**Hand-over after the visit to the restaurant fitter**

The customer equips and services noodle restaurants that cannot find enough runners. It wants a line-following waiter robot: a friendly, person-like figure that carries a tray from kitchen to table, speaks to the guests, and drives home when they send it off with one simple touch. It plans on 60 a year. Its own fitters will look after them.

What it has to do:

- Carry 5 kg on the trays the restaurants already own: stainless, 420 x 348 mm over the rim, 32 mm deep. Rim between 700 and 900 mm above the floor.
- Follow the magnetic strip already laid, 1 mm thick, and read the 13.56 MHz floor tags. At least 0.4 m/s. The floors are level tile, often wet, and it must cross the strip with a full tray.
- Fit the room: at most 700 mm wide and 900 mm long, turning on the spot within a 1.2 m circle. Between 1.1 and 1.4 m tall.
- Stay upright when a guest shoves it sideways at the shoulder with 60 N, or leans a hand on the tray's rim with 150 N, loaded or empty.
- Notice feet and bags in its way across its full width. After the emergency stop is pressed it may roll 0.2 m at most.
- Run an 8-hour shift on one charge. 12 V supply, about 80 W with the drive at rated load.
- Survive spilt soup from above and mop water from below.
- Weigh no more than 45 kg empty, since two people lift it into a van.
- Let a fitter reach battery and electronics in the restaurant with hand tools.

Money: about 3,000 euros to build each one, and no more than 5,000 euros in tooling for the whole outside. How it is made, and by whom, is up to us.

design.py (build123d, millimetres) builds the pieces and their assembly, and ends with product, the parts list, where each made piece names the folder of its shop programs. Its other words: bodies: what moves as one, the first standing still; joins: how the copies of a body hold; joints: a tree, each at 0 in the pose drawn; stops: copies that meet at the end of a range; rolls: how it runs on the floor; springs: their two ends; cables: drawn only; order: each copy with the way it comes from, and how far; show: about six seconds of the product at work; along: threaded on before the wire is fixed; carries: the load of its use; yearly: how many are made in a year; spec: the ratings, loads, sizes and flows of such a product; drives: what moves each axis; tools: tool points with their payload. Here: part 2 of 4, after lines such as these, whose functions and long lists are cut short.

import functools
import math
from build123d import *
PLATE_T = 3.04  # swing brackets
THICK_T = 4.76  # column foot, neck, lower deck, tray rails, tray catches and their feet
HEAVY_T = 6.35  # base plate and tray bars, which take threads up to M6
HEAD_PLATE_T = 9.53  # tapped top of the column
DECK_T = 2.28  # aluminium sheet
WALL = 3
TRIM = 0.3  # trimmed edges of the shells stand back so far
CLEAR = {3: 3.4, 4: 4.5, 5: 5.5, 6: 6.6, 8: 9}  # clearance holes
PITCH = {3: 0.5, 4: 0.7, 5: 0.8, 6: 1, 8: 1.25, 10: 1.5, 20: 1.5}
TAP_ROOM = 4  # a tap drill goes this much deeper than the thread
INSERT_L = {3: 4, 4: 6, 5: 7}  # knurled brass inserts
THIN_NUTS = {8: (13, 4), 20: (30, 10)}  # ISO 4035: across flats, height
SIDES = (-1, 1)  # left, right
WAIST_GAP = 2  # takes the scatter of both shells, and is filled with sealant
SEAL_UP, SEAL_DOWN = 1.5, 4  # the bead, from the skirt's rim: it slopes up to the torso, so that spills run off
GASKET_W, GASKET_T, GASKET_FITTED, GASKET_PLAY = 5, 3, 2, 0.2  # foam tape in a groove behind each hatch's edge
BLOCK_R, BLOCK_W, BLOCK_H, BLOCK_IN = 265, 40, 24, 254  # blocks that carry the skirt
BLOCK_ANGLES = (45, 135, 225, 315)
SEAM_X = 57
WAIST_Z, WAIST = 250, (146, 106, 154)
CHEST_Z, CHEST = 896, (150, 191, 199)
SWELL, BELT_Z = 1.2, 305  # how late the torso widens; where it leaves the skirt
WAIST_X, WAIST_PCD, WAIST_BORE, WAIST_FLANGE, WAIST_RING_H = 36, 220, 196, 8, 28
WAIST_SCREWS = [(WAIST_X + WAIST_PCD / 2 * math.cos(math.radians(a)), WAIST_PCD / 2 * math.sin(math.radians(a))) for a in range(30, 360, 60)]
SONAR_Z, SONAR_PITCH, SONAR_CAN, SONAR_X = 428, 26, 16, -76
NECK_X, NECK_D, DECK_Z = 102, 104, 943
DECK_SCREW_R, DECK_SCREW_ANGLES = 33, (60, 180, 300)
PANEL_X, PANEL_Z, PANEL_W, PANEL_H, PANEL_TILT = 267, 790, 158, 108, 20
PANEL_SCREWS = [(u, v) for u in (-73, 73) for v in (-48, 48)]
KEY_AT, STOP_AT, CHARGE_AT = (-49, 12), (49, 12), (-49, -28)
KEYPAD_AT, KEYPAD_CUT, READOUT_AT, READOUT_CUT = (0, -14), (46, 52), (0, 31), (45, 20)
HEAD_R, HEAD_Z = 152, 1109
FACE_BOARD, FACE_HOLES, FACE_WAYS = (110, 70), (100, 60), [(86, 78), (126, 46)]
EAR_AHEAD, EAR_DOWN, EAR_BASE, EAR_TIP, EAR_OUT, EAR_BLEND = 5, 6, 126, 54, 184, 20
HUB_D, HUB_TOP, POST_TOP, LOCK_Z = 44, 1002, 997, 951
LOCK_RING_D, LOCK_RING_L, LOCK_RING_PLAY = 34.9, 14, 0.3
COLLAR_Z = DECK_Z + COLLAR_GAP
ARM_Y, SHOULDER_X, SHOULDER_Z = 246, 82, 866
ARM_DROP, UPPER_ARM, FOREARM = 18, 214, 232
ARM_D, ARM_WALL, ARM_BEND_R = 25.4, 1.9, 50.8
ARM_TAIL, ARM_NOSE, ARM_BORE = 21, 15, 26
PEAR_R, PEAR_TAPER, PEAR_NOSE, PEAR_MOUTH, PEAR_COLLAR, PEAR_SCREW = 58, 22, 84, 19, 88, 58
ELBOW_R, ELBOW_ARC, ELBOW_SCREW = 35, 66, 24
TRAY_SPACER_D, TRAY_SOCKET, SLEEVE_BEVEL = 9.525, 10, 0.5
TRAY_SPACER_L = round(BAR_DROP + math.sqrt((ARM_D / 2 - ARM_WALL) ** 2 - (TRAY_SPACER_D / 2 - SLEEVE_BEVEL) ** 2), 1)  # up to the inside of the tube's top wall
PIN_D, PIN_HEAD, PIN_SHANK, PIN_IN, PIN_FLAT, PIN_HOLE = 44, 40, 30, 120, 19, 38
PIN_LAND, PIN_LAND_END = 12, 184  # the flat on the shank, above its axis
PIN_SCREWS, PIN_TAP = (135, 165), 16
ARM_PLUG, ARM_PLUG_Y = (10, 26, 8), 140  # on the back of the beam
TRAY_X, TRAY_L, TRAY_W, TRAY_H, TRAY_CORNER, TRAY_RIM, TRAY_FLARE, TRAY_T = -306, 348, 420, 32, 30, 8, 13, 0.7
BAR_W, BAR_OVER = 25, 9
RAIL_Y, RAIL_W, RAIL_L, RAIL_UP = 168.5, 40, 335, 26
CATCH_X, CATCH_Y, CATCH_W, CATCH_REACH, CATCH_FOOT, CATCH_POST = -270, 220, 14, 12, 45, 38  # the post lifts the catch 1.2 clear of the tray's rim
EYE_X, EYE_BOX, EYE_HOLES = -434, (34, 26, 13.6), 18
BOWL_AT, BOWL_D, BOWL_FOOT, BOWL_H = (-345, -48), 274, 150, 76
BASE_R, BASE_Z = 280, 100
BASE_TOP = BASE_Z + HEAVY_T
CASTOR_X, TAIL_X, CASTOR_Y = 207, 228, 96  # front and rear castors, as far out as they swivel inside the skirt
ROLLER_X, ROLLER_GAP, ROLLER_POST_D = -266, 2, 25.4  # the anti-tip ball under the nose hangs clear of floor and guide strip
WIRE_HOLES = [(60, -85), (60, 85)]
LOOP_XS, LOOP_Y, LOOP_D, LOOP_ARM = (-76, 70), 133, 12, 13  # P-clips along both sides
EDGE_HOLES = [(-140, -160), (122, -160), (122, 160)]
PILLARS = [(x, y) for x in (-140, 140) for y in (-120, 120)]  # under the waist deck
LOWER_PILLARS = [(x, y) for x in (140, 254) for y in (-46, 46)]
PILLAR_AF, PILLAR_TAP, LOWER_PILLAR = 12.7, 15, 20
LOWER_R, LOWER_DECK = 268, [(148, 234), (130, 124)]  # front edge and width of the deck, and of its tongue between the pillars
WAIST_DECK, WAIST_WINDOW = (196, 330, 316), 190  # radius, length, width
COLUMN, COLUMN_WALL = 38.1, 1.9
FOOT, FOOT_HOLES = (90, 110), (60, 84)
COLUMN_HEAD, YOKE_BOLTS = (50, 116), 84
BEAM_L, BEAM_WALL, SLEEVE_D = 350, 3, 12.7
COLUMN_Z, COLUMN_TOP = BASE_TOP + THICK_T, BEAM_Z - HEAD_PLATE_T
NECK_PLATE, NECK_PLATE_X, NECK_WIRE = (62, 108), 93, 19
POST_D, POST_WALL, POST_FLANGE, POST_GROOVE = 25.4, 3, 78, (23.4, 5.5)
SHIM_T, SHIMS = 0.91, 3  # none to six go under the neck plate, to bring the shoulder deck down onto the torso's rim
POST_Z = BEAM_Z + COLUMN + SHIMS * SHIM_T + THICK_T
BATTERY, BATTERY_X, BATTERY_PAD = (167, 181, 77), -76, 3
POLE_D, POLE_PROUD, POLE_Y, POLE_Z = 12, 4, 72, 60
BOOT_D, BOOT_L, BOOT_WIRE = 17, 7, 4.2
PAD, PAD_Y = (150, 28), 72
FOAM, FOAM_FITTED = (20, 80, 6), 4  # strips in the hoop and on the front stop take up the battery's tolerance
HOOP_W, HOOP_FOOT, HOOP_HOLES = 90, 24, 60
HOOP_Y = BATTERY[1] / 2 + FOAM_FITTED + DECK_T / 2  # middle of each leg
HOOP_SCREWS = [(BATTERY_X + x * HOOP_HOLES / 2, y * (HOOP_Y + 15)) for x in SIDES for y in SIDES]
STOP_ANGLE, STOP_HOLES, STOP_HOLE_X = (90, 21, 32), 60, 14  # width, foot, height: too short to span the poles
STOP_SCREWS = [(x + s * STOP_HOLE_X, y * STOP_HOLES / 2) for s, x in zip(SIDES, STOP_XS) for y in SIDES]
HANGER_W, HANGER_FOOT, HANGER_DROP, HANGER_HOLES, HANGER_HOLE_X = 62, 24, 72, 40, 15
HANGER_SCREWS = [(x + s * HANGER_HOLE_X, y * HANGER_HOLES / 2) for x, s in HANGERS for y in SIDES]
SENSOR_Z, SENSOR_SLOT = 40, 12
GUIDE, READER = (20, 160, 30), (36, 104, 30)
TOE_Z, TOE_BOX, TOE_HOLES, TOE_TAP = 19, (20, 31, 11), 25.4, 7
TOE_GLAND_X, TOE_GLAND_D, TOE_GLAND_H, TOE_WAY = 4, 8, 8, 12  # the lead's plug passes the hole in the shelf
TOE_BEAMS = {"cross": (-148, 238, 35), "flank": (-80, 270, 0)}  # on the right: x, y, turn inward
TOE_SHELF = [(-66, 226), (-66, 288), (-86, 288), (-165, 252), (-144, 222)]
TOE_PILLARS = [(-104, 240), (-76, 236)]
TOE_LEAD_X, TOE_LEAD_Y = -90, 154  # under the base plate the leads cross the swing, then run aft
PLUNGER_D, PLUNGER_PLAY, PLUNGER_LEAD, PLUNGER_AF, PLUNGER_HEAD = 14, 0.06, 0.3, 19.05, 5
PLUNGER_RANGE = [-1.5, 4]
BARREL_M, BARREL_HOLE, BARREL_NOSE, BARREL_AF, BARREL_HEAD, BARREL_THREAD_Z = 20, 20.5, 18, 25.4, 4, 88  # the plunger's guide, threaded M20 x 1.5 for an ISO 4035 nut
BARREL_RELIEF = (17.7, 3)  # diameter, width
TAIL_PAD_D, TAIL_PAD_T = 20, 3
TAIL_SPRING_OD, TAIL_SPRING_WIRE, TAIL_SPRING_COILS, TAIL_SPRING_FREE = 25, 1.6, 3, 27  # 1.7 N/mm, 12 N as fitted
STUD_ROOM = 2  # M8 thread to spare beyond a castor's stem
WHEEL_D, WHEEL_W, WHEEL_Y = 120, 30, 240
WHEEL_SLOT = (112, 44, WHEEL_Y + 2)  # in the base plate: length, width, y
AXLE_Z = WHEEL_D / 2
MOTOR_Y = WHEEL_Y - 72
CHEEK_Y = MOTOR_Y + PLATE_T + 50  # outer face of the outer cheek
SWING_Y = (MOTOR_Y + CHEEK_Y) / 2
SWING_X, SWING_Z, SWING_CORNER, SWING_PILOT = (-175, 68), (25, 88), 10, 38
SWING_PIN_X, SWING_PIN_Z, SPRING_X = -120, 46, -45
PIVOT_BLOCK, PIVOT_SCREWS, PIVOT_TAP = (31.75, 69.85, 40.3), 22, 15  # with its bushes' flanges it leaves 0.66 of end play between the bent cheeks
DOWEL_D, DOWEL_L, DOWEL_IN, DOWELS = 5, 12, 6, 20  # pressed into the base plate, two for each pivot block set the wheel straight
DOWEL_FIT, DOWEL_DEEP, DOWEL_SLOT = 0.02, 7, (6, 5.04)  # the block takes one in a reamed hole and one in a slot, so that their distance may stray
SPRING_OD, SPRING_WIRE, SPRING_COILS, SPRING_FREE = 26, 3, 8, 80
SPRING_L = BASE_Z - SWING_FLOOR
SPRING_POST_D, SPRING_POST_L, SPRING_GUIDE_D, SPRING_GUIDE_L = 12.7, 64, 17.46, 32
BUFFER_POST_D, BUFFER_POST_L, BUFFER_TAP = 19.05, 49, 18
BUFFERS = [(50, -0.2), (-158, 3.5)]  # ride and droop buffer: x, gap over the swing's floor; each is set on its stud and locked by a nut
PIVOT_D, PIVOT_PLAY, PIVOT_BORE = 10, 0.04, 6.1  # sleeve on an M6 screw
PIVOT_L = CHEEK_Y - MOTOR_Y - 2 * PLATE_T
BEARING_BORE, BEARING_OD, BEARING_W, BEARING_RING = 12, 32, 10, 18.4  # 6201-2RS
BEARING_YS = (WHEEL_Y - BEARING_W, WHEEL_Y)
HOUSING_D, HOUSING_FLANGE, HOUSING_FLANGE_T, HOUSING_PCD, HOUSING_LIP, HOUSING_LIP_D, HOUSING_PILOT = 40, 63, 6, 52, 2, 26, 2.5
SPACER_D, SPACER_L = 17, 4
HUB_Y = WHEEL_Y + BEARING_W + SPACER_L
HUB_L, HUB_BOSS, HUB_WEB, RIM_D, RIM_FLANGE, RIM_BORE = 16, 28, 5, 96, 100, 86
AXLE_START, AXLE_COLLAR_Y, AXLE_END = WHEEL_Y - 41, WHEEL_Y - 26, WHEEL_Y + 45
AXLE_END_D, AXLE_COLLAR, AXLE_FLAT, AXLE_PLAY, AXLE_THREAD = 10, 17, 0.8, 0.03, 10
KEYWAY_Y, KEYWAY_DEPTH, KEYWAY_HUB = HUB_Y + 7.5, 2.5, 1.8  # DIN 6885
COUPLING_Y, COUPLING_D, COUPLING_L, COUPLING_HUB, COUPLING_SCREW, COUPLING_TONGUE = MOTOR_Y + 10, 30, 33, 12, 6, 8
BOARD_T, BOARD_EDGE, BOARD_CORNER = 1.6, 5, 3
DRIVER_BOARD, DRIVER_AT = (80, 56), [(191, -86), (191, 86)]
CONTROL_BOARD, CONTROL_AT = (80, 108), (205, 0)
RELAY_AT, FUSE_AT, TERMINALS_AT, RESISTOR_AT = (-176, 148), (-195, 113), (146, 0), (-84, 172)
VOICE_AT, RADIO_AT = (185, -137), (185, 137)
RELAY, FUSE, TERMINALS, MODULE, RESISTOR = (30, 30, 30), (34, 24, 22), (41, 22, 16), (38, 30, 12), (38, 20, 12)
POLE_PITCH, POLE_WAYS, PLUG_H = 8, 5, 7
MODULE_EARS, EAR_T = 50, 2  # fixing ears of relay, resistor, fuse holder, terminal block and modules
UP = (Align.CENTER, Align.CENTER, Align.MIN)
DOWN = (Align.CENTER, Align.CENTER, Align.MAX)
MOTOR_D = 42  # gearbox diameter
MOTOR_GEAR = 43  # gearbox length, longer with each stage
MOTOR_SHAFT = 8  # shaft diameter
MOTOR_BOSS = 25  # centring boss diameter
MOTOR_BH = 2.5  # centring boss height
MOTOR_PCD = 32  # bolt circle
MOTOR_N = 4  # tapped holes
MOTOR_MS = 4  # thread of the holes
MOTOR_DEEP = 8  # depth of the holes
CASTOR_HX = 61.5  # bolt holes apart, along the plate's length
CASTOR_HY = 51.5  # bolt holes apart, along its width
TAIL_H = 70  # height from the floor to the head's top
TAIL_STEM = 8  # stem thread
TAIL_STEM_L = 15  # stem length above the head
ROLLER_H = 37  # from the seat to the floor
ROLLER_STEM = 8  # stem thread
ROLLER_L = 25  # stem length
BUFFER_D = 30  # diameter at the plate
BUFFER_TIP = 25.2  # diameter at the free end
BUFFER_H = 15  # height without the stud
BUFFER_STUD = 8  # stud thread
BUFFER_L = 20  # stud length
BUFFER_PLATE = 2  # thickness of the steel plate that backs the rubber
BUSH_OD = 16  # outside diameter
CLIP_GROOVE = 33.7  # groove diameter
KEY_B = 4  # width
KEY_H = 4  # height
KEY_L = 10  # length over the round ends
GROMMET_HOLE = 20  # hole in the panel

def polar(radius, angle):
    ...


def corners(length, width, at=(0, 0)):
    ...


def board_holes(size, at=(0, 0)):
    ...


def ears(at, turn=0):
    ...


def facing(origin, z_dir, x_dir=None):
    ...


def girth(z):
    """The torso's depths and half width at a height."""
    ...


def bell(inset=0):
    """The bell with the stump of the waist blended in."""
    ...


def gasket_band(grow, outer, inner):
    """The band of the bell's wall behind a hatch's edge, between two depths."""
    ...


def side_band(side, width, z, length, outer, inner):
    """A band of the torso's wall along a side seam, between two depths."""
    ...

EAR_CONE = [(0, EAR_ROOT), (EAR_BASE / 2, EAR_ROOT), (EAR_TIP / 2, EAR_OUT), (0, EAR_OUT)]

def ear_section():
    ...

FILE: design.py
def sleeve(d, bore, length):
    with BuildPart() as spacer:
        Cylinder(d / 2, length, align=UP)
        chamfer(spacer.edges().filter_by(GeomType.CIRCLE), SLEEVE_BEVEL)
        Hole(bore / 2)
    return spacer.part


def make_tray_spacer():  # passes the tube's lower wall, so that the screw clamps top wall, spacer and bar, metal on metal
    return sleeve(TRAY_SPACER_D, CLEAR[5], TRAY_SPACER_L)


# ================================================================ sheet metal
def bend_radius(t):
    return t if t < 3 else math.ceil(t)


def folded(middle, t, width, plane=Plane.XZ):
    """A strip bent along its middle line."""
    with BuildPart() as strip:
        with BuildSketch(plane):
            with BuildLine() as line:
                FilletPolyline(*middle, radius=bend_radius(t) + t / 2)
            rims = [line.wire().offset_2d(t / 2, side=side, closed=True) for side in (Side.LEFT, Side.RIGHT)]
            add([Face(rim) for rim in rims])
        extrude(amount=width / 2, both=True)
    return strip.part


CASTOR_AXES, TAIL_AXES = ([(x, s * CASTOR_Y) for s in SIDES] for x in (-CASTOR_X, TAIL_X))
CASTOR_BOLTS = [p for at in CASTOR_AXES for p in corners(CASTOR_HX, CASTOR_HY, at)]
PIVOT_BOLTS = [(SWING_PIN_X, s * SWING_Y + k * PIVOT_SCREWS / 2) for s in SIDES for k in SIDES]
PIVOT_DOWELS = [(SWING_PIN_X + k * DOWELS / 2, s * SWING_Y) for s in SIDES for k in SIDES]
SPRING_POSTS = [(SPRING_X, s * SWING_Y) for s in SIDES]
BUFFER_POSTS = [(x, s * SWING_Y) for s in SIDES for x, _ in BUFFERS]
TOE_POSTS = [(x, s * y) for s in SIDES for x, y in TOE_PILLARS]
TOE_CLIPS = [clip for s in SIDES for clip in ((TOE_LEAD_X + LOOP_ARM, s * SWING_Y, 90), (0, s * (TOE_LEAD_Y - LOOP_ARM), 90 - 90 * s))]  # x and y of the screw, turn
FOOT_BOLTS = corners(*FOOT_HOLES, (SHOULDER_X, 0))
SKIRT_SCREWS = [polar(BLOCK_R, a) for a in BLOCK_ANGLES]
DRIVER_POSTS = [p for at in DRIVER_AT for p in board_holes(DRIVER_BOARD, at)]
CONTROL_POSTS = board_holes(CONTROL_BOARD, CONTROL_AT)
GEAR_SCREWS = [p for at in (RELAY_AT, RESISTOR_AT, FUSE_AT, VOICE_AT, RADIO_AT) for p in ears(at)]
LOOP_SCREWS = [(x, s * (LOOP_Y + LOOP_ARM)) for x in LOOP_XS for s in SIDES]
BASE_TAPS = {4: GEAR_SCREWS + LOOP_SCREWS + [clip[:2] for clip in TOE_CLIPS], 5: HANGER_SCREWS + HOOP_SCREWS + STOP_SCREWS, 6: CASTOR_BOLTS}
BASE_HOLES = {
    CLEAR[5]: SKIRT_SCREWS, CLEAR[6]: PIVOT_BOLTS + SPRING_POSTS + BUFFER_POSTS + TOE_POSTS + PILLARS + LOWER_PILLARS, CLEAR[8]: FOOT_BOLTS,
    GROMMET_HOLE: WIRE_HOLES + EDGE_HOLES, BARREL_HOLE: TAIL_AXES, DOWEL_D - DOWEL_FIT: PIVOT_DOWELS,
}
ROLLER_HOLE, ROLLER_SINK = 6.4, 13.7  # for ISO 10642 M6: the battery slides out over this screw
LOWER_TAPS = {3: DRIVER_POSTS + CONTROL_POSTS, 4: ears(TERMINALS_AT, 90)}
MOTOR_SCREWS = [polar(MOTOR_PCD / 2, a) for a in range(45, 360, 90)]
HOUSING_SCREWS = [polar(HOUSING_PCD / 2, a) for a in range(45, 360, 90)]


def make_base_plate():
    with BuildPart() as plate:
        with BuildSketch():
            Circle(BASE_R)
            with Locations(*[(0, s * WHEEL_SLOT[2]) for s in SIDES]):
                RectangleRounded(*WHEEL_SLOT[:2], 10, mode=Mode.SUBTRACT)
            for d, places in (*BASE_HOLES.items(), *BASE_TAPS.items()):
                with Locations(*places):
                    Circle(d / 2, mode=Mode.SUBTRACT)
        extrude(amount=HEAVY_T)
        with Locations((ROLLER_X, 0, HEAVY_T)):
            CounterSinkHole(ROLLER_HOLE / 2, ROLLER_SINK / 2, counter_sink_angle=90)
    return plate.part


def toe_places(side):
    return [Pos(x, side * y) * Rot(0, 0, side * turn) for x, y, turn in TOE_BEAMS.values()]


def make_toe_shelf():  # drawn for the right side; turned over, it serves the left
    with BuildPart() as shelf:
        with BuildSketch() as flat:
            Polygon(*TOE_SHELF, align=None)
            fillet(flat.vertices(), 5)
            with Locations(*TOE_PILLARS):
                Circle(CLEAR[6] / 2, mode=Mode.SUBTRACT)
            with Locations(*toe_places(1)):
                with GridLocations(0, TOE_HOLES, 1, 2):
                    Circle(CLEAR[3] / 2, mode=Mode.SUBTRACT)
                with Locations((TOE_GLAND_X, 0)):
                    Circle(TOE_WAY / 2, mode=Mode.SUBTRACT)
        extrude(amount=DECK_T)
    return shelf.part


def make_lower_deck():  # draws out through the rear hatch with its boards
    with BuildPart() as deck:
        with BuildSketch() as flat:
            for front, width in LOWER_DECK:
                with Locations((front, 0)):
                    Rectangle(LOWER_R, width, align=(Align.MIN, Align.CENTER))
            Circle(LOWER_R, mode=Mode.INTERSECT)
            fillet(flat.vertices(), 5)
            for d, places in ((CLEAR[6], LOWER_PILLARS), *LOWER_TAPS.items()):
                with Locations(*places):
                    Circle(d / 2, mode=Mode.SUBTRACT)
        extrude(amount=THICK_T)
    return deck.part


def make_waist_deck():
    with BuildPart() as deck:
        with BuildSketch() as flat:
            Circle(WAIST_DECK[0])
            Rectangle(*WAIST_DECK[1:], mode=Mode.INTERSECT)
            fillet(flat.vertices(), 20)
            for d, places in ((WAIST_WINDOW, [(WAIST_X, 0)]), (CLEAR[6], PILLARS), (CLEAR[5], WAIST_SCREWS)):  # the window passes column, loom and a hand
                with Locations(*places):
                    Circle(d / 2, mode=Mode.SUBTRACT)
        extrude(amount=DECK_T)
    return deck.part


SWING_PLANE = Plane.YZ.offset(sum(SWING_X) / 2)


def swing_line(side):
    inner, outer, floor = side * (MOTOR_Y + PLATE_T / 2), side * (CHEEK_Y - PLATE_T / 2), SWING_Z[0] + PLATE_T / 2
    return [(inner, SWING_Z[1]), (inner, floor), (outer, floor), (outer, SWING_Z[1])]


def swing_bracket(side):
    _, (inner, _), (outer, _), _ = swing_line(side)
    with BuildPart() as bracket:
        add(folded(swing_line(side), PLATE_T, SWING_X[1] - SWING_X[0], SWING_PLANE))
        fillet(bracket.edges().filter_by(Axis.Y).group_by(Axis.Z)[-1], SWING_CORNER)
        for y, pilot, hole, screws in ((inner, MOTOR_BOSS + 0.2, CLEAR[4], MOTOR_SCREWS), (outer, SWING_PILOT, CLEAR[5], HOUSING_SCREWS)):
            with BuildSketch(Plane.XZ.offset(-y)):
                with Locations((0, AXLE_Z)):
                    Circle(pilot / 2)
                    with Locations(*screws):
                        Circle(hole / 2)
                with Locations((SWING_PIN_X, SWING_PIN_Z)):
                    Circle(PIVOT_BORE / 2)
            extrude(amount=PLATE_T, both=True, mode=Mode.SUBTRACT)
    return bracket.part


def make_swing_bracket_left():
    return swing_bracket(-1)


def make_swing_bracket_right():
    return swing_bracket(1)


MID = DECK_T / 2  # middle lines of the bent strips
HANGER_LINE = [(MID, -HANGER_DROP), (MID, -MID), (HANGER_FOOT, -MID)]
STOP_LINE = [(MID, STOP_ANGLE[2]), (MID, MID), (STOP_ANGLE[1], MID)]
HOOP_TOP, HOOP_TOE = BATTERY_PAD + BATTERY[2] + FOAM_FITTED + MID, HOOP_Y + HOOP_FOOT
HOOP_LINE = [(-HOOP_TOE, MID), (-HOOP_Y, MID), (-HOOP_Y, HOOP_TOP), (HOOP_Y, HOOP_TOP), (HOOP_Y, MID), (HOOP_TOE, MID)]
RAIL_LINE = [(s * (RAIL_L - THICK_T) / 2, z) for s in SIDES for z in (THICK_T / 2, RAIL_UP)[::s]]


def make_sensor_hanger():
    with BuildPart() as hanger:
        add(folded(HANGER_LINE, DECK_T, HANGER_W))
        with Locations(*[(HANGER_HOLE_X, s * HANGER_HOLES / 2) for s in SIDES]):
            Hole(CLEAR[5] / 2)
        with BuildSketch(Plane.YZ):  # slots set the height over the strip
            with Locations(*[(s * HANGER_HOLES / 2, SENSOR_Z - BASE_Z) for s in SIDES]):
                SlotOverall(SENSOR_SLOT, CLEAR[4], rotation=90)
        extrude(amount=DECK_T, mode=Mode.SUBTRACT)
    return hanger.part


def make_battery_stop():
    with BuildPart() as stop:
        add(folded(STOP_LINE, DECK_T, STOP_ANGLE[0]))
        with Locations(*[(STOP_HOLE_X, s * STOP_HOLES / 2) for s in SIDES]):
            Hole(CLEAR[5] / 2)
    return stop.part


def make_battery_hoop():
    with BuildPart() as hoop:
        add(folded(HOOP_LINE, DECK_T, HOOP_W, Plane.YZ))
        with Locations(*[(x - BATTERY_X, y) for x, y in HOOP_SCREWS]):
            Hole(CLEAR[5] / 2)
    return hoop.part


def make_battery_pad():
    with BuildPart() as pad:
        with BuildSketch():
            RectangleRounded(*PAD, 4)
        extrude(amount=BATTERY_PAD)
    return pad.part


def make_column_foot():
    with BuildPart() as foot:
        with BuildSketch():
            RectangleRounded(*FOOT, 8)
            with GridLocations(*FOOT_HOLES, 2, 2):
                Circle(CLEAR[8] / 2, mode=Mode.SUBTRACT)
            Circle(5, mode=Mode.SUBTRACT)  # drain
        extrude(amount=THICK_T)
    return foot.part


def make_column_head():
    with BuildPart() as head:
        with BuildSketch():
            RectangleRounded(*COLUMN_HEAD, 8)
            with GridLocations(0, YOKE_BOLTS, 1, 2):
                Circle(4, mode=Mode.SUBTRACT)  # M8
            Circle(5, mode=Mode.SUBTRACT)  # vent
        extrude(amount=HEAD_PLATE_T)
    return head.part


def make_neck_plate():
    with BuildPart() as plate:
        with BuildSketch():
            with Locations((NECK_PLATE_X - SHOULDER_X, 0)):
                RectangleRounded(*NECK_PLATE, 8)
            with GridLocations(0, YOKE_BOLTS, 1, 2):
                Circle(CLEAR[8] / 2, mode=Mode.SUBTRACT)
            with Locations((NECK_X - SHOULDER_X, 0)):
                Circle(NECK_WIRE / 2, mode=Mode.SUBTRACT)
        extrude(amount=THICK_T)
    return plate.part


def make_neck_shim():
    with BuildPart() as shim:
        with BuildSketch():
            RectangleRounded(COLUMN, NECK_PLATE[1], 8)
            with GridLocations(0, YOKE_BOLTS, 1, 2):
                Circle(CLEAR[8] / 2, mode=Mode.SUBTRACT)
        extrude(amount=SHIM_T)
    return shim.part


def make_neck_flange():
    with BuildPart() as flange:
        with BuildSketch():
            Circle(POST_FLANGE / 2)
            Circle(POST_D / 2 + 0.1, mode=Mode.SUBTRACT)
            with Locations(*[polar(DECK_SCREW_R, a) for a in DECK_SCREW_ANGLES]):
                Circle(2, mode=Mode.SUBTRACT)  # M4
        extrude(amount=THICK_T)
    return flange.part


def make_tray_bar():
    with BuildPart() as bar:
        with BuildSketch():
            RectangleRounded(BAR_W, 2 * (ARM_Y + BAR_OVER), BAR_OVER)
            with GridLocations(0, 2 * ARM_Y, 1, 2):
                Circle(2.5, mode=Mode.SUBTRACT)  # M5
        extrude(amount=HEAVY_T)
    return bar.part


def make_tray_rail():
    with BuildPart() as rail:
        add(folded(RAIL_LINE, THICK_T, RAIL_W))
        fillet(rail.edges().filter_by(Axis.X).group_by(Axis.Z)[-1], 3)
        with Locations(*[(EYE_X - TRAY_X + s * EYE_HOLES / 2, 0) for s in SIDES]):
            Hole(1.5)  # M3
    return rail.part


def catch_strip(reach):
    """A strip with round ends, bored at the catch's pivot; it reaches toward -y."""
    with BuildPart() as strip:
        with BuildSketch():
            with Locations((0, -reach / 2)):
                SlotCenterToCenter(reach, CATCH_W, rotation=90)
            Circle(CLEAR[5] / 2, mode=Mode.SUBTRACT)
        extrude(amount=THICK_T)
    return strip.part


def make_catch_foot():  # welded under a tray rail
    return catch_strip(CATCH_FOOT)


def make_catch_post():
    return sleeve(TRAY_SPACER_D, CLEAR[5], CATCH_POST)


def make_tray_catch():  # drawn closed; a hand turns it back to free the tray
    return catch_strip(CATCH_REACH)


def make_back_panel():
    with BuildPart() as panel:
        with BuildSketch():
            RectangleRounded(PANEL_W, PANEL_H, 6)
            for d, places in ((CLEAR[4], PANEL_SCREWS), (22.3, [KEY_AT, STOP_AT]), (16.2, [CHARGE_AT])):  # IEC 60947 22 mm; GX16
                with Locations(*places):
                    Circle(d / 2, mode=Mode.SUBTRACT)
            for at, size in ((KEYPAD_AT, KEYPAD_CUT), (READOUT_AT, READOUT_CUT), ((KEY_AT[0], KEY_AT[1] + 11), (3.3, 4))):
                with Locations(at):
                    RectangleRounded(*size, 0.2, mode=Mode.SUBTRACT)
        extrude(amount=DECK_T)
    return panel.part


# ================================================================ tubes
def square_tube(wall, length):
    with BuildPart() as tube:
        with BuildSketch():
            RectangleRounded(COLUMN, COLUMN, wall + 1)
            RectangleRounded(COLUMN - 2 * wall, COLUMN - 2 * wall, 1, mode=Mode.SUBTRACT)
        extrude(amount=length)
    return tube.part


def make_column():
    return square_tube(COLUMN_WALL, COLUMN_TOP - COLUMN_Z)


def make_shoulder_beam():  # the tube's weld seam lies underneath, 5 clear of the pins
    with BuildPart() as beam:
        add(facing((0, -BEAM_L / 2, 0), (0, 1, 0), (1, 0, 0)) * square_tube(BEAM_WALL, BEAM_L))
        with GridLocations(0, YOKE_BOLTS, 1, 2):
            Hole(CLEAR[8] / 2)
            Cylinder(SLEEVE_D / 2 + 0.15, COLUMN, align=UP, mode=Mode.SUBTRACT)
        with Locations(*[(0, s * y, 0) for s in SIDES for y in PIN_SCREWS]):
            Cylinder(CLEAR[6] / 2, COLUMN, align=UP, mode=Mode.SUBTRACT)
    return beam.part


def make_beam_sleeve():  # stands on the beam's floor, so that a yoke screw clamps through solid metal
    return sleeve(SLEEVE_D, CLEAR[8], COLUMN - BEAM_WALL)


def make_neck_post():
    with BuildPart() as post:
        with BuildSketch():
            Circle(POST_D / 2)
            Circle(POST_D / 2 - POST_WALL, mode=Mode.SUBTRACT)
        extrude(amount=POST_TOP - POST_Z)
        chamfer(post.edges().group_by(Axis.Z)[-1], 0.5)
        with BuildSketch(Plane.XY.offset(LOCK_Z - POST_Z)):  # the set screw's tip runs here and keeps the head on
            Circle(POST_D / 2)
            Circle(POST_GROOVE[0] / 2, mode=Mode.SUBTRACT)
        extrude(amount=POST_GROOVE[1] / 2, both=True, mode=Mode.SUBTRACT)
    return post.part


def upper_arm(along, up=0):
    """A place on the upper arm, measured from the elbow."""
    return Rot(0, -ARM_DROP, 0) * Pos(along, 0, up)


def make_arm_tube():
    """Built about the elbow."""
    tip = (-FOREARM - ARM_NOSE, 0, 0)
    with BuildPart() as tube:
        with BuildLine():
            FilletPolyline(tip, (0, 0, 0), upper_arm(UPPER_ARM + ARM_TAIL).position, radius=ARM_BEND_R)
        with BuildSketch(Plane.YZ.offset(tip[0])):
            Circle(ARM_D / 2)
            Circle(ARM_D / 2 - ARM_WALL, mode=Mode.SUBTRACT)
        sweep()
        with Locations((-FOREARM, 0, 0), (-ELBOW_SCREW, 0, 0), upper_arm(UPPER_ARM)):
            Cylinder(CLEAR[5] / 2, 2 * ARM_D, mode=Mode.SUBTRACT)
        with Locations((-FOREARM, 0, 0), (-ELBOW_SCREW, 0, 0)):  # for the tray spacers
            Cylinder(TRAY_SOCKET / 2, ARM_D, align=DOWN, mode=Mode.SUBTRACT)
        with Locations(upper_arm(UPPER_ARM - PEAR_SCREW)):
            Cylinder(CLEAR[4] / 2, 2 * ARM_D, mode=Mode.SUBTRACT)
    return tube.part


# ================================================================ turned and milled
def turned(points):
    """A solid of revolution about z, from (diameter, z)."""
    with BuildPart() as piece:
        with BuildSketch(Plane.XZ):
            Polygon(*[(d / 2, z) for d, z in points], align=None)
        revolve(axis=Axis.Z)
    return piece.part


def tapped(d, depth):
    """A blind tapped hole down from z = 0, with the tap drill's room beyond."""
    core = d - PITCH[d]
    return turned([(0, 0), (d, 0), (d, -depth), (core, -depth), (core, -depth - TAP_ROOM), (0, -depth - TAP_ROOM - 0.3 * core)])


def make_lock_ring():  # bonded into the neck collar: the set screw's thrust stays in this steel
    with BuildPart() as ring:
        Cylinder(LOCK_RING_D / 2, LOCK_RING_L, align=UP)
        Hole((POST_D + LOCK_RING_PLAY) / 2)
        chamfer(ring.edges().filter_by(GeomType.CIRCLE), SLEEVE_BEVEL)
        with Locations(facing((0, 0, LOCK_Z - COLLAR_Z), (1, 0, 0))):
            Cylinder(2.5, LOCK_RING_D, align=UP, mode=Mode.SUBTRACT)  # M5
    return ring.part


HOUSING_END = BEARING_YS[1] + BEARING_W + HOUSING_LIP
CLIP_SLOT = 1.3  # DIN 472
HOUSING_OUTSIDE = [(SWING_PILOT - 1.1, CHEEK_Y - HOUSING_PILOT), (SWING_PILOT - 0.1, CHEEK_Y - HOUSING_PILOT + 0.5), (SWING_PILOT - 0.1, CHEEK_Y), (HOUSING_FLANGE, CHEEK_Y), (HOUSING_FLANGE, CHEEK_Y + HOUSING_FLANGE_T), (HOUSING_D, CHEEK_Y + HOUSING_FLANGE_T), (HOUSING_D, HOUSING_END - 1), (HOUSING_D - 2, HOUSING_END)]
HOUSING_SEAT = BEARING_OD - 0.02  # N7
HOUSING_INSIDE = [(HOUSING_SEAT + 2, CHEEK_Y - HOUSING_PILOT), (HOUSING_SEAT, CHEEK_Y - HOUSING_PILOT + 1), (HOUSING_SEAT, HOUSING_END - HOUSING_LIP), (HOUSING_LIP_D, HOUSING_END - HOUSING_LIP), (HOUSING_LIP_D, HOUSING_END)]


def make_bearing_housing():
    with BuildPart() as housing:
        add(turned(HOUSING_OUTSIDE + HOUSING_INSIDE[::-1]))
        with Locations((0, 0, BEARING_YS[0])):
            Cylinder(CLIP_GROOVE / 2, CLIP_SLOT, align=DOWN, mode=Mode.SUBTRACT)
        with Locations(*[(x, y, CHEEK_Y) for x, y in HOUSING_SCREWS]):
            Cylinder(CLEAR[5] / 2, HOUSING_FLANGE_T, align=UP, mode=Mode.SUBTRACT)
    return housing.part


AXLE_SEAT_END, AXLE_NECK_Y = BEARING_YS[1] + BEARING_W, HUB_Y + HUB_L - 1
AXLE_INNER = [(AXLE_END_D - 1, AXLE_START), (AXLE_END_D - 0.02, AXLE_START + 0.5), (AXLE_END_D - 0.02, AXLE_COLLAR_Y), (AXLE_COLLAR - 1, AXLE_COLLAR_Y), (AXLE_COLLAR, AXLE_COLLAR_Y + 0.5)]
AXLE_OUTER = [(AXLE_COLLAR, BEARING_YS[0]), (BEARING_BORE + 0.01, BEARING_YS[0]), (BEARING_BORE + 0.01, AXLE_SEAT_END), (BEARING_BORE - AXLE_PLAY, AXLE_SEAT_END + 1), (BEARING_BORE - AXLE_PLAY, AXLE_NECK_Y - 0.5), (BEARING_BORE - 1, AXLE_NECK_Y), (AXLE_THREAD, AXLE_NECK_Y), (AXLE_THREAD, AXLE_END - 1), (AXLE_THREAD - 2, AXLE_END)]
AXLE_RELIEF = (7.8, 3)  # diameter, width


def make_axle():
    with BuildPart() as axle:
        add(turned([(0, AXLE_START), *AXLE_INNER, *AXLE_OUTER, (0, AXLE_END)]))
        with BuildSketch(Plane.XY.offset(AXLE_NECK_Y)):
            Circle(AXLE_THREAD / 2 + 0.1)
            Circle(AXLE_RELIEF[0] / 2, mode=Mode.SUBTRACT)
        extrude(amount=AXLE_RELIEF[1], mode=Mode.SUBTRACT)
        with BuildSketch(Plane.YZ.offset(BEARING_BORE / 2 - KEYWAY_DEPTH)):
            with Locations((0, KEYWAY_Y)):
                SlotOverall(KEY_L, KEY_B, rotation=90)
        extrude(amount=KEY_H, mode=Mode.SUBTRACT)
        with Locations((AXLE_END_D / 2 - AXLE_FLAT, 0, AXLE_START)):  # for the coupling's set screw
            Box(2, AXLE_END_D, COUPLING_HUB + 1, align=(Align.MIN, Align.CENTER, Align.MIN), mode=Mode.SUBTRACT)
    return axle.part

def make_hub_spacer():
    return turned([(BEARING_BORE + 0.1, 0), (SPACER_D, 0), (SPACER_D, SPACER_L), (BEARING_BORE + 0.1, SPACER_L)])


RIM_Y, HUB_END = (WHEEL_Y - WHEEL_W / 2, WHEEL_Y + WHEEL_W / 2), HUB_Y + HUB_L
HUB_RIM = [(RIM_D - 2, RIM_Y[0]), (RIM_D, RIM_Y[0] + 1), (RIM_D, RIM_Y[1]), (RIM_FLANGE, RIM_Y[1])]
HUB_FACE = [(HUB_BOSS - 2, HUB_END), (HUB_BOSS, HUB_END - 1), (HUB_BOSS, HUB_Y + HUB_WEB), (RIM_FLANGE - 1, HUB_Y + HUB_WEB), (RIM_FLANGE, HUB_Y + HUB_WEB - 0.5)]
HUB_POCKET = [(RIM_BORE + 1, RIM_Y[0]), (RIM_BORE, RIM_Y[0] + 0.5), (RIM_BORE, HUB_Y), (BEARING_BORE, HUB_Y)]


def make_wheel_hub():
    with BuildPart() as hub:
        add(turned(HUB_RIM + HUB_FACE[::-1] + [(BEARING_BORE, HUB_END)] + HUB_POCKET[::-1]))
        with Locations((0, 0, HUB_Y)):
            Box(BEARING_BORE / 2 + KEYWAY_HUB, KEY_B, HUB_L, align=(Align.MIN, Align.CENTER, Align.MIN), mode=Mode.SUBTRACT)
    return hub.part


def make_tyre():
    with BuildPart() as tyre:
        Cylinder(WHEEL_D / 2, WHEEL_W)
        fillet(tyre.edges().filter_by(GeomType.CIRCLE), 5)
        Hole(RIM_D / 2 + 0.02)
    return tyre.part


DOWEL_DRILL, DOWEL_TIP = DOWEL_D - 0.2, DOWEL_IN + TAP_ROOM
DOWEL_SEAT = [(0, 0), (DOWEL_D + DOWEL_FIT, 0), (DOWEL_D + DOWEL_FIT, -DOWEL_DEEP), (DOWEL_DRILL, -DOWEL_DEEP), (DOWEL_DRILL, 0.3 * DOWEL_DRILL - DOWEL_TIP), (0, -DOWEL_TIP)]


def make_pivot_block():
    """Built about the pivot, which runs along z; +y is up."""
    length, height, width = PIVOT_BLOCK
    top = BASE_Z - SWING_PIN_Z
    with BuildPart() as block:
        with Locations((0, top, 0)):
            Box(length, height, width, align=(Align.CENTER, Align.MAX, Align.CENTER))
        Hole(BUSH_OD / 2)
        with Locations(*[facing((0, 0, s * width / 2), (0, 0, s)) for s in SIDES]):
            CounterSinkHole(BUSH_OD / 2, BUSH_OD / 2 + 0.5, 2, 90)
        with Locations(*[facing((0, top, s * PIVOT_SCREWS / 2), (0, 1, 0)) for s in SIDES]):
            add(tapped(6, PIVOT_TAP), mode=Mode.SUBTRACT)
        with Locations(*[facing((s * DOWELS / 2, top, 0), (0, 1, 0)) for s in SIDES]):
            add(turned(DOWEL_SEAT), mode=Mode.SUBTRACT)
        with BuildSketch(Plane.XZ.offset(-top)):
            with Locations((DOWELS / 2, 0)):
                SlotOverall(*DOWEL_SLOT)
        extrude(amount=DOWEL_DEEP, mode=Mode.SUBTRACT)
    return block.part


def make_pivot_sleeve():  # clamped between the cheeks: it runs in the bushes and keeps their end float
    return sleeve(PIVOT_D - PIVOT_PLAY, PIVOT_BORE, PIVOT_L)


def coil(outside, wire, length):
    return turned([(outside - 2 * wire, 0), (outside, 0), (outside, length), (outside - 2 * wire, length)])


def make_spring():
    return coil(SPRING_OD, SPRING_WIRE, SPRING_L)


TAIL_SPRING_L = BASE_Z - THIN_NUTS[BARREL_M][1] - TAIL_H


def make_plunger_spring():
    return coil(TAIL_SPRING_OD, TAIL_SPRING_WIRE, TAIL_SPRING_L)


SPRING_STEM = [(SPRING_POST_D - 1, 0), (SPRING_POST_D, 0.5), (SPRING_POST_D, SPRING_POST_L - SPRING_GUIDE_L - 4), (SPRING_GUIDE_D, SPRING_POST_L - SPRING_GUIDE_L)]


def make_spring_post():  # its top centres the spring, its stem leaves the lower coils room to swing
    with BuildPart() as post:
        add(turned([(0, 0), *SPRING_STEM, (SPRING_GUIDE_D, SPRING_POST_L - 0.5), (SPRING_GUIDE_D - 1, SPRING_POST_L), (0, SPRING_POST_L)]))
        with Locations((0, 0, SPRING_POST_L)):
            add(tapped(6, PILLAR_TAP), mode=Mode.SUBTRACT)
    return post.part


def stud_post(d, length, stud, depth):
    """It hangs from the base plate by an M6 screw, and takes a stud from below."""
    with BuildPart() as post:
        Cylinder(d / 2, length, align=UP)
        chamfer(post.edges().filter_by(GeomType.CIRCLE), SLEEVE_BEVEL)
        with Locations((0, 0, length)):
            add(tapped(6, PILLAR_TAP), mode=Mode.SUBTRACT)
        with Locations(Rot(180, 0, 0)):
            add(tapped(stud, depth), mode=Mode.SUBTRACT)
    return post.part


ROLLER_Z = ROLLER_GAP + ROLLER_H
BUFFER_POST = (BUFFER_POST_D, BUFFER_POST_L, BUFFER_STUD, BUFFER_TAP)
ROLLER_POST = (ROLLER_POST_D, BASE_Z - ROLLER_Z, ROLLER_STEM, ROLLER_L + STUD_ROOM)


def make_buffer_post():
    return stud_post(*BUFFER_POST)


def make_nose_post():
    return stud_post(*ROLLER_POST)


BARREL_Z, BARREL_TOP = TAIL_H + TAIL_PAD_T + PLUNGER_RANGE[1], BASE_TOP + BARREL_HEAD
BARREL_OUTSIDE = [(BARREL_NOSE - 0.6, BARREL_Z), (BARREL_NOSE, BARREL_Z + 0.3), (BARREL_NOSE, BARREL_THREAD_Z - 1), (BARREL_M, BARREL_THREAD_Z), (BARREL_M, BASE_TOP)]
PLUNGER_NECK = BARREL_TOP - PLUNGER_RANGE[0]
PLUNGER_SHANK = [(PLUNGER_D - 1, TAIL_H), (PLUNGER_D - PLUNGER_PLAY, TAIL_H + 0.5), (PLUNGER_D - PLUNGER_PLAY, PLUNGER_NECK)]


def make_plunger_guide():  # a nut under the base plate holds it, and seats the castor's spring
    with BuildPart() as guide:
        add(turned([(0, BARREL_Z), *BARREL_OUTSIDE, (0, BASE_TOP)]))
        with BuildSketch(Plane.XY.offset(BASE_TOP)):
            Circle(BARREL_M / 2)
            Circle(BARREL_RELIEF[0] / 2, mode=Mode.SUBTRACT)
        extrude(amount=-BARREL_RELIEF[1], mode=Mode.SUBTRACT)
        add(Pos(0, 0, BASE_TOP) * hexagon(BARREL_HEAD, BARREL_AF))
        Cylinder(PLUNGER_D / 2, BARREL_TOP, align=UP, mode=Mode.SUBTRACT)
        chamfer(guide.edges().filter_by(GeomType.CIRCLE).group_by(SortBy.RADIUS)[0], PLUNGER_LEAD)
    return guide.part


def make_plunger():  # its head ends the droop, and takes a spanner while the castor is screwed in
    with BuildPart() as plunger:
        add(turned([(0, TAIL_H), *PLUNGER_SHANK, (0, PLUNGER_NECK)]))
        add(Pos(0, 0, PLUNGER_NECK) * hexagon(PLUNGER_HEAD, PLUNGER_AF))
        with Locations(Pos(0, 0, TAIL_H) * Rot(180, 0, 0)):
            add(tapped(TAIL_STEM, TAIL_STEM_L + STUD_ROOM), mode=Mode.SUBTRACT)
    return plunger.part


UPPER_PILLAR, TOE_PILLAR = WAIST_Z - DECK_T - BASE_TOP, BASE_Z - TOE_Z - DECK_T


def hexagon(length, flats=PILLAR_AF):
    with BuildPart() as bar:
        with BuildSketch():
            RegularPolygon(flats / 2, 6, major_radius=False)
        extrude(amount=length)
    return bar.part


def make_lower_pillar():
    with BuildPart() as post:
        add(hexagon(LOWER_PILLAR))
        Hole(3)  # M6
    return post.part


def pillar(length):
    with BuildPart() as post:
        add(hexagon(length))
        with Locations(Pos(0, 0, length), Rot(180, 0, 0)):
            add(tapped(6, PILLAR_TAP), mode=Mode.SUBTRACT)
    return post.part


def make_upper_pillar():
    return pillar(UPPER_PILLAR)


def make_toe_pillar():
    return pillar(TOE_PILLAR)


PIN_PROFILE = [(PIN_SHANK - 2, PIN_IN), (PIN_SHANK, PIN_IN + 1), (PIN_SHANK, ARM_Y - PIN_HEAD / 2), (PIN_D - 1, ARM_Y - PIN_HEAD / 2), (PIN_D, ARM_Y - PIN_HEAD / 2 + 0.5), (PIN_D, ARM_Y + PIN_HEAD / 2 - 1), (PIN_D - 2, ARM_Y + PIN_HEAD / 2)]
PIN_BORE = ARM_D + 0.2


def shoulder_pin(side):
    """Built along y, from the robot's middle."""
    head = Pos(0, side * ARM_Y, 0) * Rot(0, -ARM_DROP, 0)
    with BuildPart() as pin:
        add(facing((0, 0, 0), (0, side, 0), (0, 0, -1)) * turned([(0, PIN_IN), *PIN_PROFILE, (0, PIN_PROFILE[-1][1])]))
        with Locations(head * Rot(0, 90, 0)):
            Cylinder(PIN_BORE / 2, 2 * PIN_D, mode=Mode.SUBTRACT)
        with Locations(head):
            Cylinder(CLEAR[5] / 2, PIN_D, align=UP, mode=Mode.SUBTRACT)
            Cylinder(2.5, PIN_D, align=DOWN, mode=Mode.SUBTRACT)  # M5
        with Locations(head * Pos(0, 0, PIN_FLAT)):
            Cylinder(5, PIN_D, align=UP, mode=Mode.SUBTRACT)
        with Locations((0, 0, PIN_LAND)):  # this flat beds on the beam's top wall: it sets the tray level and carries its moment
            Box(PIN_D, 2 * PIN_LAND_END, PIN_D, align=UP, mode=Mode.SUBTRACT)
        with Locations(*[(0, side * y, PIN_LAND) for y in PIN_SCREWS]):
            add(tapped(6, PIN_TAP), mode=Mode.SUBTRACT)
    return pin.part


def make_shoulder_pin_left():
    return shoulder_pin(-1)


def make_shoulder_pin_right():
    return shoulder_pin(1)


# ================================================================ circuit boards
def board(size, mounts):
    with BuildPart() as card:
        with BuildSketch():
            RectangleRounded(*size, BOARD_CORNER)
            with Locations(*mounts):
                Circle(1.6, mode=Mode.SUBTRACT)
        extrude(amount=BOARD_T)
    return card.part


def make_driver_board():
    return board(DRIVER_BOARD, board_holes(DRIVER_BOARD))


def make_control_board():
    return board(CONTROL_BOARD, board_holes(CONTROL_BOARD))


def make_face_board():
    return board(FACE_BOARD, corners(*FACE_HOLES))


# ================================================================ bought pieces
CAP_HEADS = {3: (5.5, 2.5), 4: (7, 3), 5: (8.5, 4), 6: (10, 5), 8: (13, 6)}  # ISO 4762: head, key
BUTTON_HEADS = {3: (5.7, 1.65, 2), 4: (7.6, 2.2, 2.5), 5: (9.5, 2.75, 3), 6: (10.5, 3.3, 4)}  # ISO 7380: head, height, key
SUNK_HEADS = {6: (13.44, 4)}  # ISO 10642: head, key
NUTS = {5: (8, 4.7, 6.2), 6: (10, 5.2, 7), 8: (13, 6.8, 9.2), 10: (16, 8.4, 11.4)}  # across flats, height, height with the nylon ring
WASHERS = {6: (6.4, 12, 1.6), 10: (10.5, 20, 2)}  # ISO 7089


def socketed(profile, key, top, depth):
    with BuildPart() as screw:
        add(turned(profile))
        with BuildSketch(Plane.XY.offset(top)):
            RegularPolygon(key / 2, 6, major_radius=False)
        extrude(amount=-depth, mode=Mode.SUBTRACT)
    return screw.part


def shank(d, length):
    return [(0, -length), (0.78 * d, -length), (d, 0.11 * d - length), (d, 0)]


@functools.cache
def make_cap_screw(d, length):
    head, key = CAP_HEADS[d]
    return socketed([*shank(d, length), (head, 0), (head, 0.9 * d), (head - 0.2 * d, d), (0, d)], key, d, 0.55 * d)


@functools.cache
def make_button_screw(d, length):
    head, high, key = BUTTON_HEADS[d]
    return socketed([*shank(d, length), (head, 0), (head, 0.15 * high), (0.9 * head, 0.42 * high), (0.7 * head, 0.76 * high), (0.43 * head, high), (0, high)], key, high, 0.6 * high)


def make_sunk_screw(d, length):
    head, key = SUNK_HEADS[d]
    return socketed([*shank(d, length)[:-1], (d, (d - head) / 2), (head, 0), (0, 0)], key, 0, 0.4 * d)


@functools.cache
def make_thin_nut(d):
    flats, high = THIN_NUTS[d]
    with BuildPart() as nut:
        add(hexagon(high, flats))
        Hole(d / 2)
    return nut.part


@functools.cache
def make_set_screw(d, length):
    return socketed([*shank(d, length), (0, 0)], d / 2, 0, 0.6 * d)


@functools.cache
def make_lock_nut(d):
    flats, high, ring = NUTS[d]
    with BuildPart() as nut:
        with BuildSketch():
            RegularPolygon(flats / 2, 6, major_radius=False)
        extrude(amount=high)
        Cylinder(0.46 * flats, ring, align=UP)
        Hole(d / 2)
    return nut.part


@functools.cache
def ring(bore, outside, high, z=0):
    return turned([(bore, z), (outside, z), (outside, z + high), (bore, z + high)])


def make_washer(d):
    return ring(*WASHERS[d])


def make_insert(d):
    return ring(d, d + 1, INSERT_L[d], -INSERT_L[d])


def make_dowel():
    with BuildPart() as pin:
        Cylinder(DOWEL_D / 2, DOWEL_L, align=UP)
        chamfer(pin.edges().filter_by(GeomType.CIRCLE), 0.4)
    return pin.part


def make_buffer_stud():
    with BuildPart() as stud:
        Cylinder(BUFFER_STUD / 2, BUFFER_L, align=UP)
        chamfer(stud.edges().group_by(Axis.Z)[-1], 0.1 * BUFFER_STUD)
        Cylinder(BUFFER_D / 2 - 1, BUFFER_PLATE, align=DOWN)
    return stud.part


def make_buffer():
    with BuildPart() as rubber:
        Cone(BUFFER_TIP / 2, BUFFER_D / 2, BUFFER_H, align=DOWN)
        fillet(rubber.edges().group_by(Axis.Z)[0], 0.06 * BUFFER_D)
        Cylinder(BUFFER_D / 2 - 1, BUFFER_PLATE, align=DOWN, mode=Mode.SUBTRACT)  # the rubber reaches round the plate's edge
    return rubber.part


def make_plunger_pad():
    return ring(PLUNGER_D, TAIL_PAD_D, TAIL_PAD_T)


def make_bearing_inner():
    return ring(BEARING_BORE, BEARING_RING, BEARING_W)


def make_bearing_outer():
    sealed = BEARING_OD - 6
    return turned([(BEARING_RING + 0.1, 0.3), (sealed, 0.3), (sealed, 0), (BEARING_OD - 1.2, 0), (BEARING_OD, 0.6), (BEARING_OD, BEARING_W - 0.6), (BEARING_OD - 1.2, BEARING_W), (sealed, BEARING_W), (sealed, BEARING_W - 0.3), (BEARING_RING + 0.1, BEARING_W - 0.3)])


def make_coupling():
    with BuildPart() as coupling:
        Cylinder(COUPLING_D / 2, COUPLING_L, align=UP)
        with BuildSketch(Plane.XY.offset(COUPLING_HUB)):  # the sliding disc shows between the hubs' tongues
            with PolarLocations(COUPLING_D / 2, 4):
                Rectangle(2, COUPLING_TONGUE)
        extrude(amount=COUPLING_L - 2 * COUPLING_HUB, mode=Mode.SUBTRACT)
        Hole(MOTOR_SHAFT / 2)
        with Locations((0, 0, COUPLING_L / 2)):
            Cylinder(AXLE_END_D / 2, COUPLING_L, align=UP, mode=Mode.SUBTRACT)
        with Locations(*[facing((0, 0, z), (1, 0, 0)) for z in (COUPLING_SCREW, COUPLING_L - COUPLING_SCREW)]):
            Cylinder(2, COUPLING_D, align=UP, mode=Mode.SUBTRACT)
    return coupling.part


BATTERY_POLES = [(BATTERY_X - BATTERY[0] / 2 - POLE_PROUD, s * POLE_Y, BASE_TOP + BATTERY_PAD + POLE_Z) for s in SIDES]  # minus, plus


def make_battery():
    with BuildPart() as battery:
        Box(*BATTERY, align=UP)
        fillet(battery.edges(), 4)
        with Locations(*[facing((x - BATTERY_X, y, z - BASE_TOP - BATTERY_PAD), (1, 0, 0)) for x, y, z in BATTERY_POLES]):
            Cylinder(POLE_D / 2, POLE_PROUD + 1, align=UP)
    return battery.part


def make_terminal_boot():
    """It grips the pole, whose face is z = 0; the lead leaves through its end."""
    top = BOOT_L - POLE_PROUD
    return turned([(POLE_D - 0.3, -POLE_PROUD), (BOOT_D, -POLE_PROUD), (BOOT_D, top - 1), (BOOT_D - 2, top), (BOOT_WIRE, top), (BOOT_WIRE, top - 1.5), (POLE_D - 0.3, top - 1.5)])


def floor_sensor(size):
    with BuildPart() as case:
        Box(*size, align=(Align.MAX, Align.CENTER, Align.CENTER))
        fillet(case.edges().filter_by(Axis.Z), 3)
        with Locations(*[facing((0, s * HANGER_HOLES / 2, 0), (-1, 0, 0)) for s in SIDES]):
            Cylinder(2, 10, align=UP, mode=Mode.SUBTRACT)
    return case.part


def make_guide_sensor():
    return floor_sensor(GUIDE)


def make_tag_reader():
    return floor_sensor(READER)


def eared(size):
    """A case with two fixing ears."""
    with BuildPart() as case:
        Box(*size, align=UP)
        fillet(case.edges().filter_by(Axis.Z), 2)
        with BuildSketch():
            SlotCenterToCenter(MODULE_EARS, 12)
            with GridLocations(MODULE_EARS, 0, 2, 1):
                Circle(CLEAR[4] / 2, mode=Mode.SUBTRACT)
        extrude(amount=EAR_T)
    return case.part


def make_relay():
    return eared(RELAY)


def make_resistor():
    return eared(RESISTOR)


def make_fuse_holder():
    return eared(FUSE)


def make_module():
    return eared(MODULE)


def make_terminal_block():
    with BuildPart() as block:
        add(eared(TERMINALS))
        with Locations((0, 0, TERMINALS[2])):
            with GridLocations(POLE_PITCH, TERMINALS[1] / 2, POLE_WAYS, 2):
                Cylinder(2.5, 6, mode=Mode.SUBTRACT)
    return block.part


def make_sonar():
    """Its board lies flat under z = 0, the two cans point along +z."""
    with BuildPart() as sonar:
        Box(20, 45, BOARD_T, align=DOWN)
        with GridLocations(0, SONAR_PITCH, 1, 2):
            Cylinder(SONAR_CAN / 2, 12, align=UP)
        with Locations((0, 0, -BOARD_T)):
            Box(6, 12, PLUG_H, align=DOWN)
    return sonar.part


def make_eye():
    with BuildPart() as eye:
        Box(*EYE_BOX, align=DOWN)
        fillet(eye.edges().filter_by(Axis.Z), 2)
        with GridLocations(EYE_HOLES, 0, 2, 1):
            Hole(CLEAR[3] / 2)
        with Locations(*[facing((-EYE_BOX[0] / 2, s * 6, -EYE_BOX[2] / 2), (1, 0, 0)) for s in SIDES]):
            Cylinder(4, 2, mode=Mode.SUBTRACT)  # lenses
    return eye.part


def make_toe_sensor():
    """It hangs under z = 0 and looks along -x."""
    with BuildPart() as case:
        Box(*TOE_BOX, align=DOWN)
        fillet(case.edges().filter_by(Axis.Z), 1.5)
        with Locations((TOE_GLAND_X, 0)):
            Cylinder(TOE_GLAND_D / 2, TOE_GLAND_H, align=UP)
        with GridLocations(0, TOE_HOLES, 1, 2):
            Cylinder(1.5, TOE_TAP, align=DOWN, mode=Mode.SUBTRACT)  # M3
        with Locations(*[facing((-TOE_BOX[0] / 2, s * 5, -TOE_BOX[2] / 2), (1, 0, 0)) for s in SIDES]):
            Cylinder(3.5, 1, mode=Mode.SUBTRACT)  # lenses
    return case.part


def snap_in(cut, depth):
    """A panel instrument: bezel on z = 0, case in the cut-out, a barb each side."""
    with BuildPart() as case:
        Box(cut[0] + 4, cut[1] + 4, 2, align=UP)
        Box(cut[0] - 0.4, cut[1] - 0.4, depth, align=DOWN)
        with BuildSketch(Plane.XZ):
            Polygon((-cut[0] / 2 - 0.5, -DECK_T), (-cut[0] / 2 + 0.3, -DECK_T - 6), (cut[0] / 2 - 0.3, -DECK_T - 6), (cut[0] / 2 + 0.5, -DECK_T), align=None)
        extrude(amount=4, both=True)
    return case.part


def make_keypad():
    with BuildPart() as pad:
        add(snap_in(KEYPAD_CUT, 12))
        with Locations((0, 0, 2)):
            with GridLocations(14, 12.5, 3, 4):
                Box(10, 9, 2, align=UP)
    return pad.part


def make_readout():
    return snap_in(READOUT_CUT, 16)


def make_cable_tie():
    with BuildPart() as tie:
        with BuildSketch():
            with Locations((3, 0)):
                RectangleRounded(COLUMN + 8.4, COLUMN + 2.4, COLUMN_WALL + 2.2)
                RectangleRounded(COLUMN + 6, COLUMN, COLUMN_WALL + 1, mode=Mode.SUBTRACT)
            with Locations((0, COLUMN / 2 + 3)):
                Rectangle(6, 5)
        extrude(amount=4.8)
    return tie.part


def make_cable_clip():
    """A P-clip about its screw; the loop lies toward -y."""
    with BuildPart() as clip:
        with BuildSketch(Plane.YZ):
            with Locations((-LOOP_ARM, 0)):
                Rectangle(LOOP_ARM + 5, EAR_T, align=(Align.MIN, Align.MIN))
            with Locations((-LOOP_ARM, (LOOP_D + EAR_T) / 2)):
                Circle((LOOP_D + EAR_T) / 2)
                Circle(LOOP_D / 2, mode=Mode.SUBTRACT)
        extrude(amount=5, both=True)
        Hole(CLEAR[4] / 2)
    return clip.part


def make_arm_plug():
    """Plug and socket as mated, in their clip."""
    with BuildPart() as pair:
        Box(*ARM_PLUG, align=(Align.MIN, Align.CENTER, Align.CENTER))
        with Locations((ARM_PLUG[0], 0, 0)):
            Box(3, ARM_PLUG[1] / 2, ARM_PLUG[2] / 2)  # latch
    return pair.part


def make_hatch_gasket():
    return gasket_band(0, WALL + GASKET_FITTED - GASKET_T, WALL + GASKET_FITTED)


def make_waist_seal(spokes=96):
    """A bead of sealant from the skirt's rim across to the torso."""
    def spot(sizes, z, angle):
        c, s = polar(1, angle)
        return Vector(SEAM_X + sizes[c > 0] * c, sizes[2] * s, z)

    opening, sections = [size + WAIST_GAP for size in girth(BELT_Z)], []
    for angle in (360 * k / spokes for k in range(spokes)):
        rim = max(point.Z for point, _ in bell().find_intersection_points(Axis(spot(opening, 0, angle), (0, 0, 1))))
        top, foot = rim + SEAL_UP, rim - SEAL_DOWN
        sections.append([spot(opening, rim, angle), spot(girth(top), top, angle), spot(girth(foot), foot, angle), spot(opening, foot, angle)])
    rails = [Edge.make_spline(points, periodic=True, parameters=list(range(spokes + 1))) for points in map(list, zip(*sections))]
    return Solid(Shell([Face.make_surface_from_curves(a, b) for a, b in zip(rails, rails[1:] + rails[:1])]))


def make_seam_filler():
    """It fills the gap between the torso's halves, and is sanded flush before they are painted."""
    return side_band(1, 2 * TRIM, WAIST_Z + TRIM, CHEST_Z - WAIST_Z - 2 * TRIM, 0, WALL)


def make_head_filler():
    return ring(2 * (HEAD_R - WALL), 2 * HEAD_R, 2 * TRIM, -TRIM)


def make_ear_blend():
    """The sealant that beds an ear's rim, smoothed to a cove between cone and ball."""
    ear = ear_section()
    with BuildPart() as cove:
        with BuildSketch(Plane.XZ) as section:
            Polygon(*EAR_CONE, align=None)
            Circle(HEAD_R)
            fillet(section.vertices().sort_by_distance(EAR_CONE[1])[0], EAR_BLEND)
            Circle(HEAD_R, mode=Mode.SUBTRACT)
            add(ear, mode=Mode.SUBTRACT)
            Rectangle(EAR_BASE - 2 * WALL, 2 * EAR_OUT, mode=Mode.SUBTRACT)
        revolve(axis=Axis.Z)
    return cove.part


def make_battery_foam():
    with BuildPart() as strip:
        Box(*FOAM, align=UP)
    return strip.part


def pan(inset):
    with BuildPart() as solid:
        for less, z in ((TRAY_RIM + TRAY_FLARE + inset, inset), (TRAY_RIM + inset, TRAY_H)):
            with BuildSketch(Plane.XY.offset(z)):
                RectangleRounded(TRAY_L - 2 * less, TRAY_W - 2 * less, TRAY_CORNER - less * 0.7)
        loft()
        fillet(solid.edges().group_by(Axis.Z)[0], 9 - inset)
    return solid.part


def make_tray():
    with BuildPart() as tray:
        with BuildSketch(Plane.XY.offset(TRAY_H)):  # rolled rim
            RectangleRounded(TRAY_L, TRAY_W, TRAY_CORNER)
        extrude(amount=-3)
        fillet(tray.edges().filter_by(Plane.XY), 1.4)
        with BuildSketch(Plane.XY.offset(TRAY_H - TRAY_T)):
            RectangleRounded(TRAY_L - 6, TRAY_W - 6, TRAY_CORNER - 3)
        extrude(amount=-3, mode=Mode.SUBTRACT)
        add(pan(0))
        add(pan(TRAY_T), mode=Mode.SUBTRACT)
    return tray.part


def bowl_side(inset):
    return [(BOWL_FOOT / 2 - inset, 4 + inset), (BOWL_D / 2 - 30 - inset, BOWL_H * 0.42 + inset / 2), (BOWL_D / 2 - 10 - inset, BOWL_H - 3)]


def make_bowl():
    outer, inner = bowl_side(0), bowl_side(4)
    with BuildPart() as bowl:
        with BuildSketch(Plane.XZ):
            with BuildLine():
                ThreePointArc(*outer)
                Polyline(outer[2], (BOWL_D / 2, BOWL_H - 3), (BOWL_D / 2, BOWL_H), (inner[2][0] + 2, BOWL_H), inner[2])
                ThreePointArc(*inner)
                Polyline(inner[0], (0, inner[0][1]), (0, 0), (BOWL_FOOT / 2, 0), outer[0])
            make_face()
        revolve(axis=Axis.Z)
    return bowl.part


def make_soup():
    inner = bowl_side(4)
    with BuildPart() as soup:
        with BuildSketch(Plane.XZ):
            with BuildLine():
                ThreePointArc(*inner)
                Polyline(inner[2], (0, inner[2][1]), (0, inner[0][1]), inner[0])
            make_face()
            Rectangle(BOWL_D, 1.05 * BOWL_H, mode=Mode.INTERSECT)
        revolve(axis=Axis.Z)
    return soup.part


def make_gearbox():
    with BuildPart() as box:
        with Locations((0, 0, -MOTOR_GEAR / 2)):
            Cylinder(MOTOR_D / 2, MOTOR_GEAR)
        chamfer(box.edges(), 0.4)
        with BuildSketch(Plane.XY.offset(-MOTOR_DEEP - 1), Plane.XY.offset(2 - MOTOR_GEAR)):
            Circle(MOTOR_D / 2)
            Circle(MOTOR_D / 2 - 0.4, mode=Mode.SUBTRACT)
        extrude(amount=0.5, mode=Mode.SUBTRACT)  # joints of front cover, ring gear and motor flange
        with Locations((0, 0, MOTOR_BH / 2)):
            Cylinder(MOTOR_BOSS / 2, MOTOR_BH)
        with PolarLocations(MOTOR_PCD / 2, MOTOR_N, 45):
            Cylinder(MOTOR_MS / 2, 2 * MOTOR_DEEP, mode=Mode.SUBTRACT)
        Cylinder(MOTOR_SHAFT / 2 + 0.1, 2 * MOTOR_DEEP, mode=Mode.SUBTRACT)
    return box.part
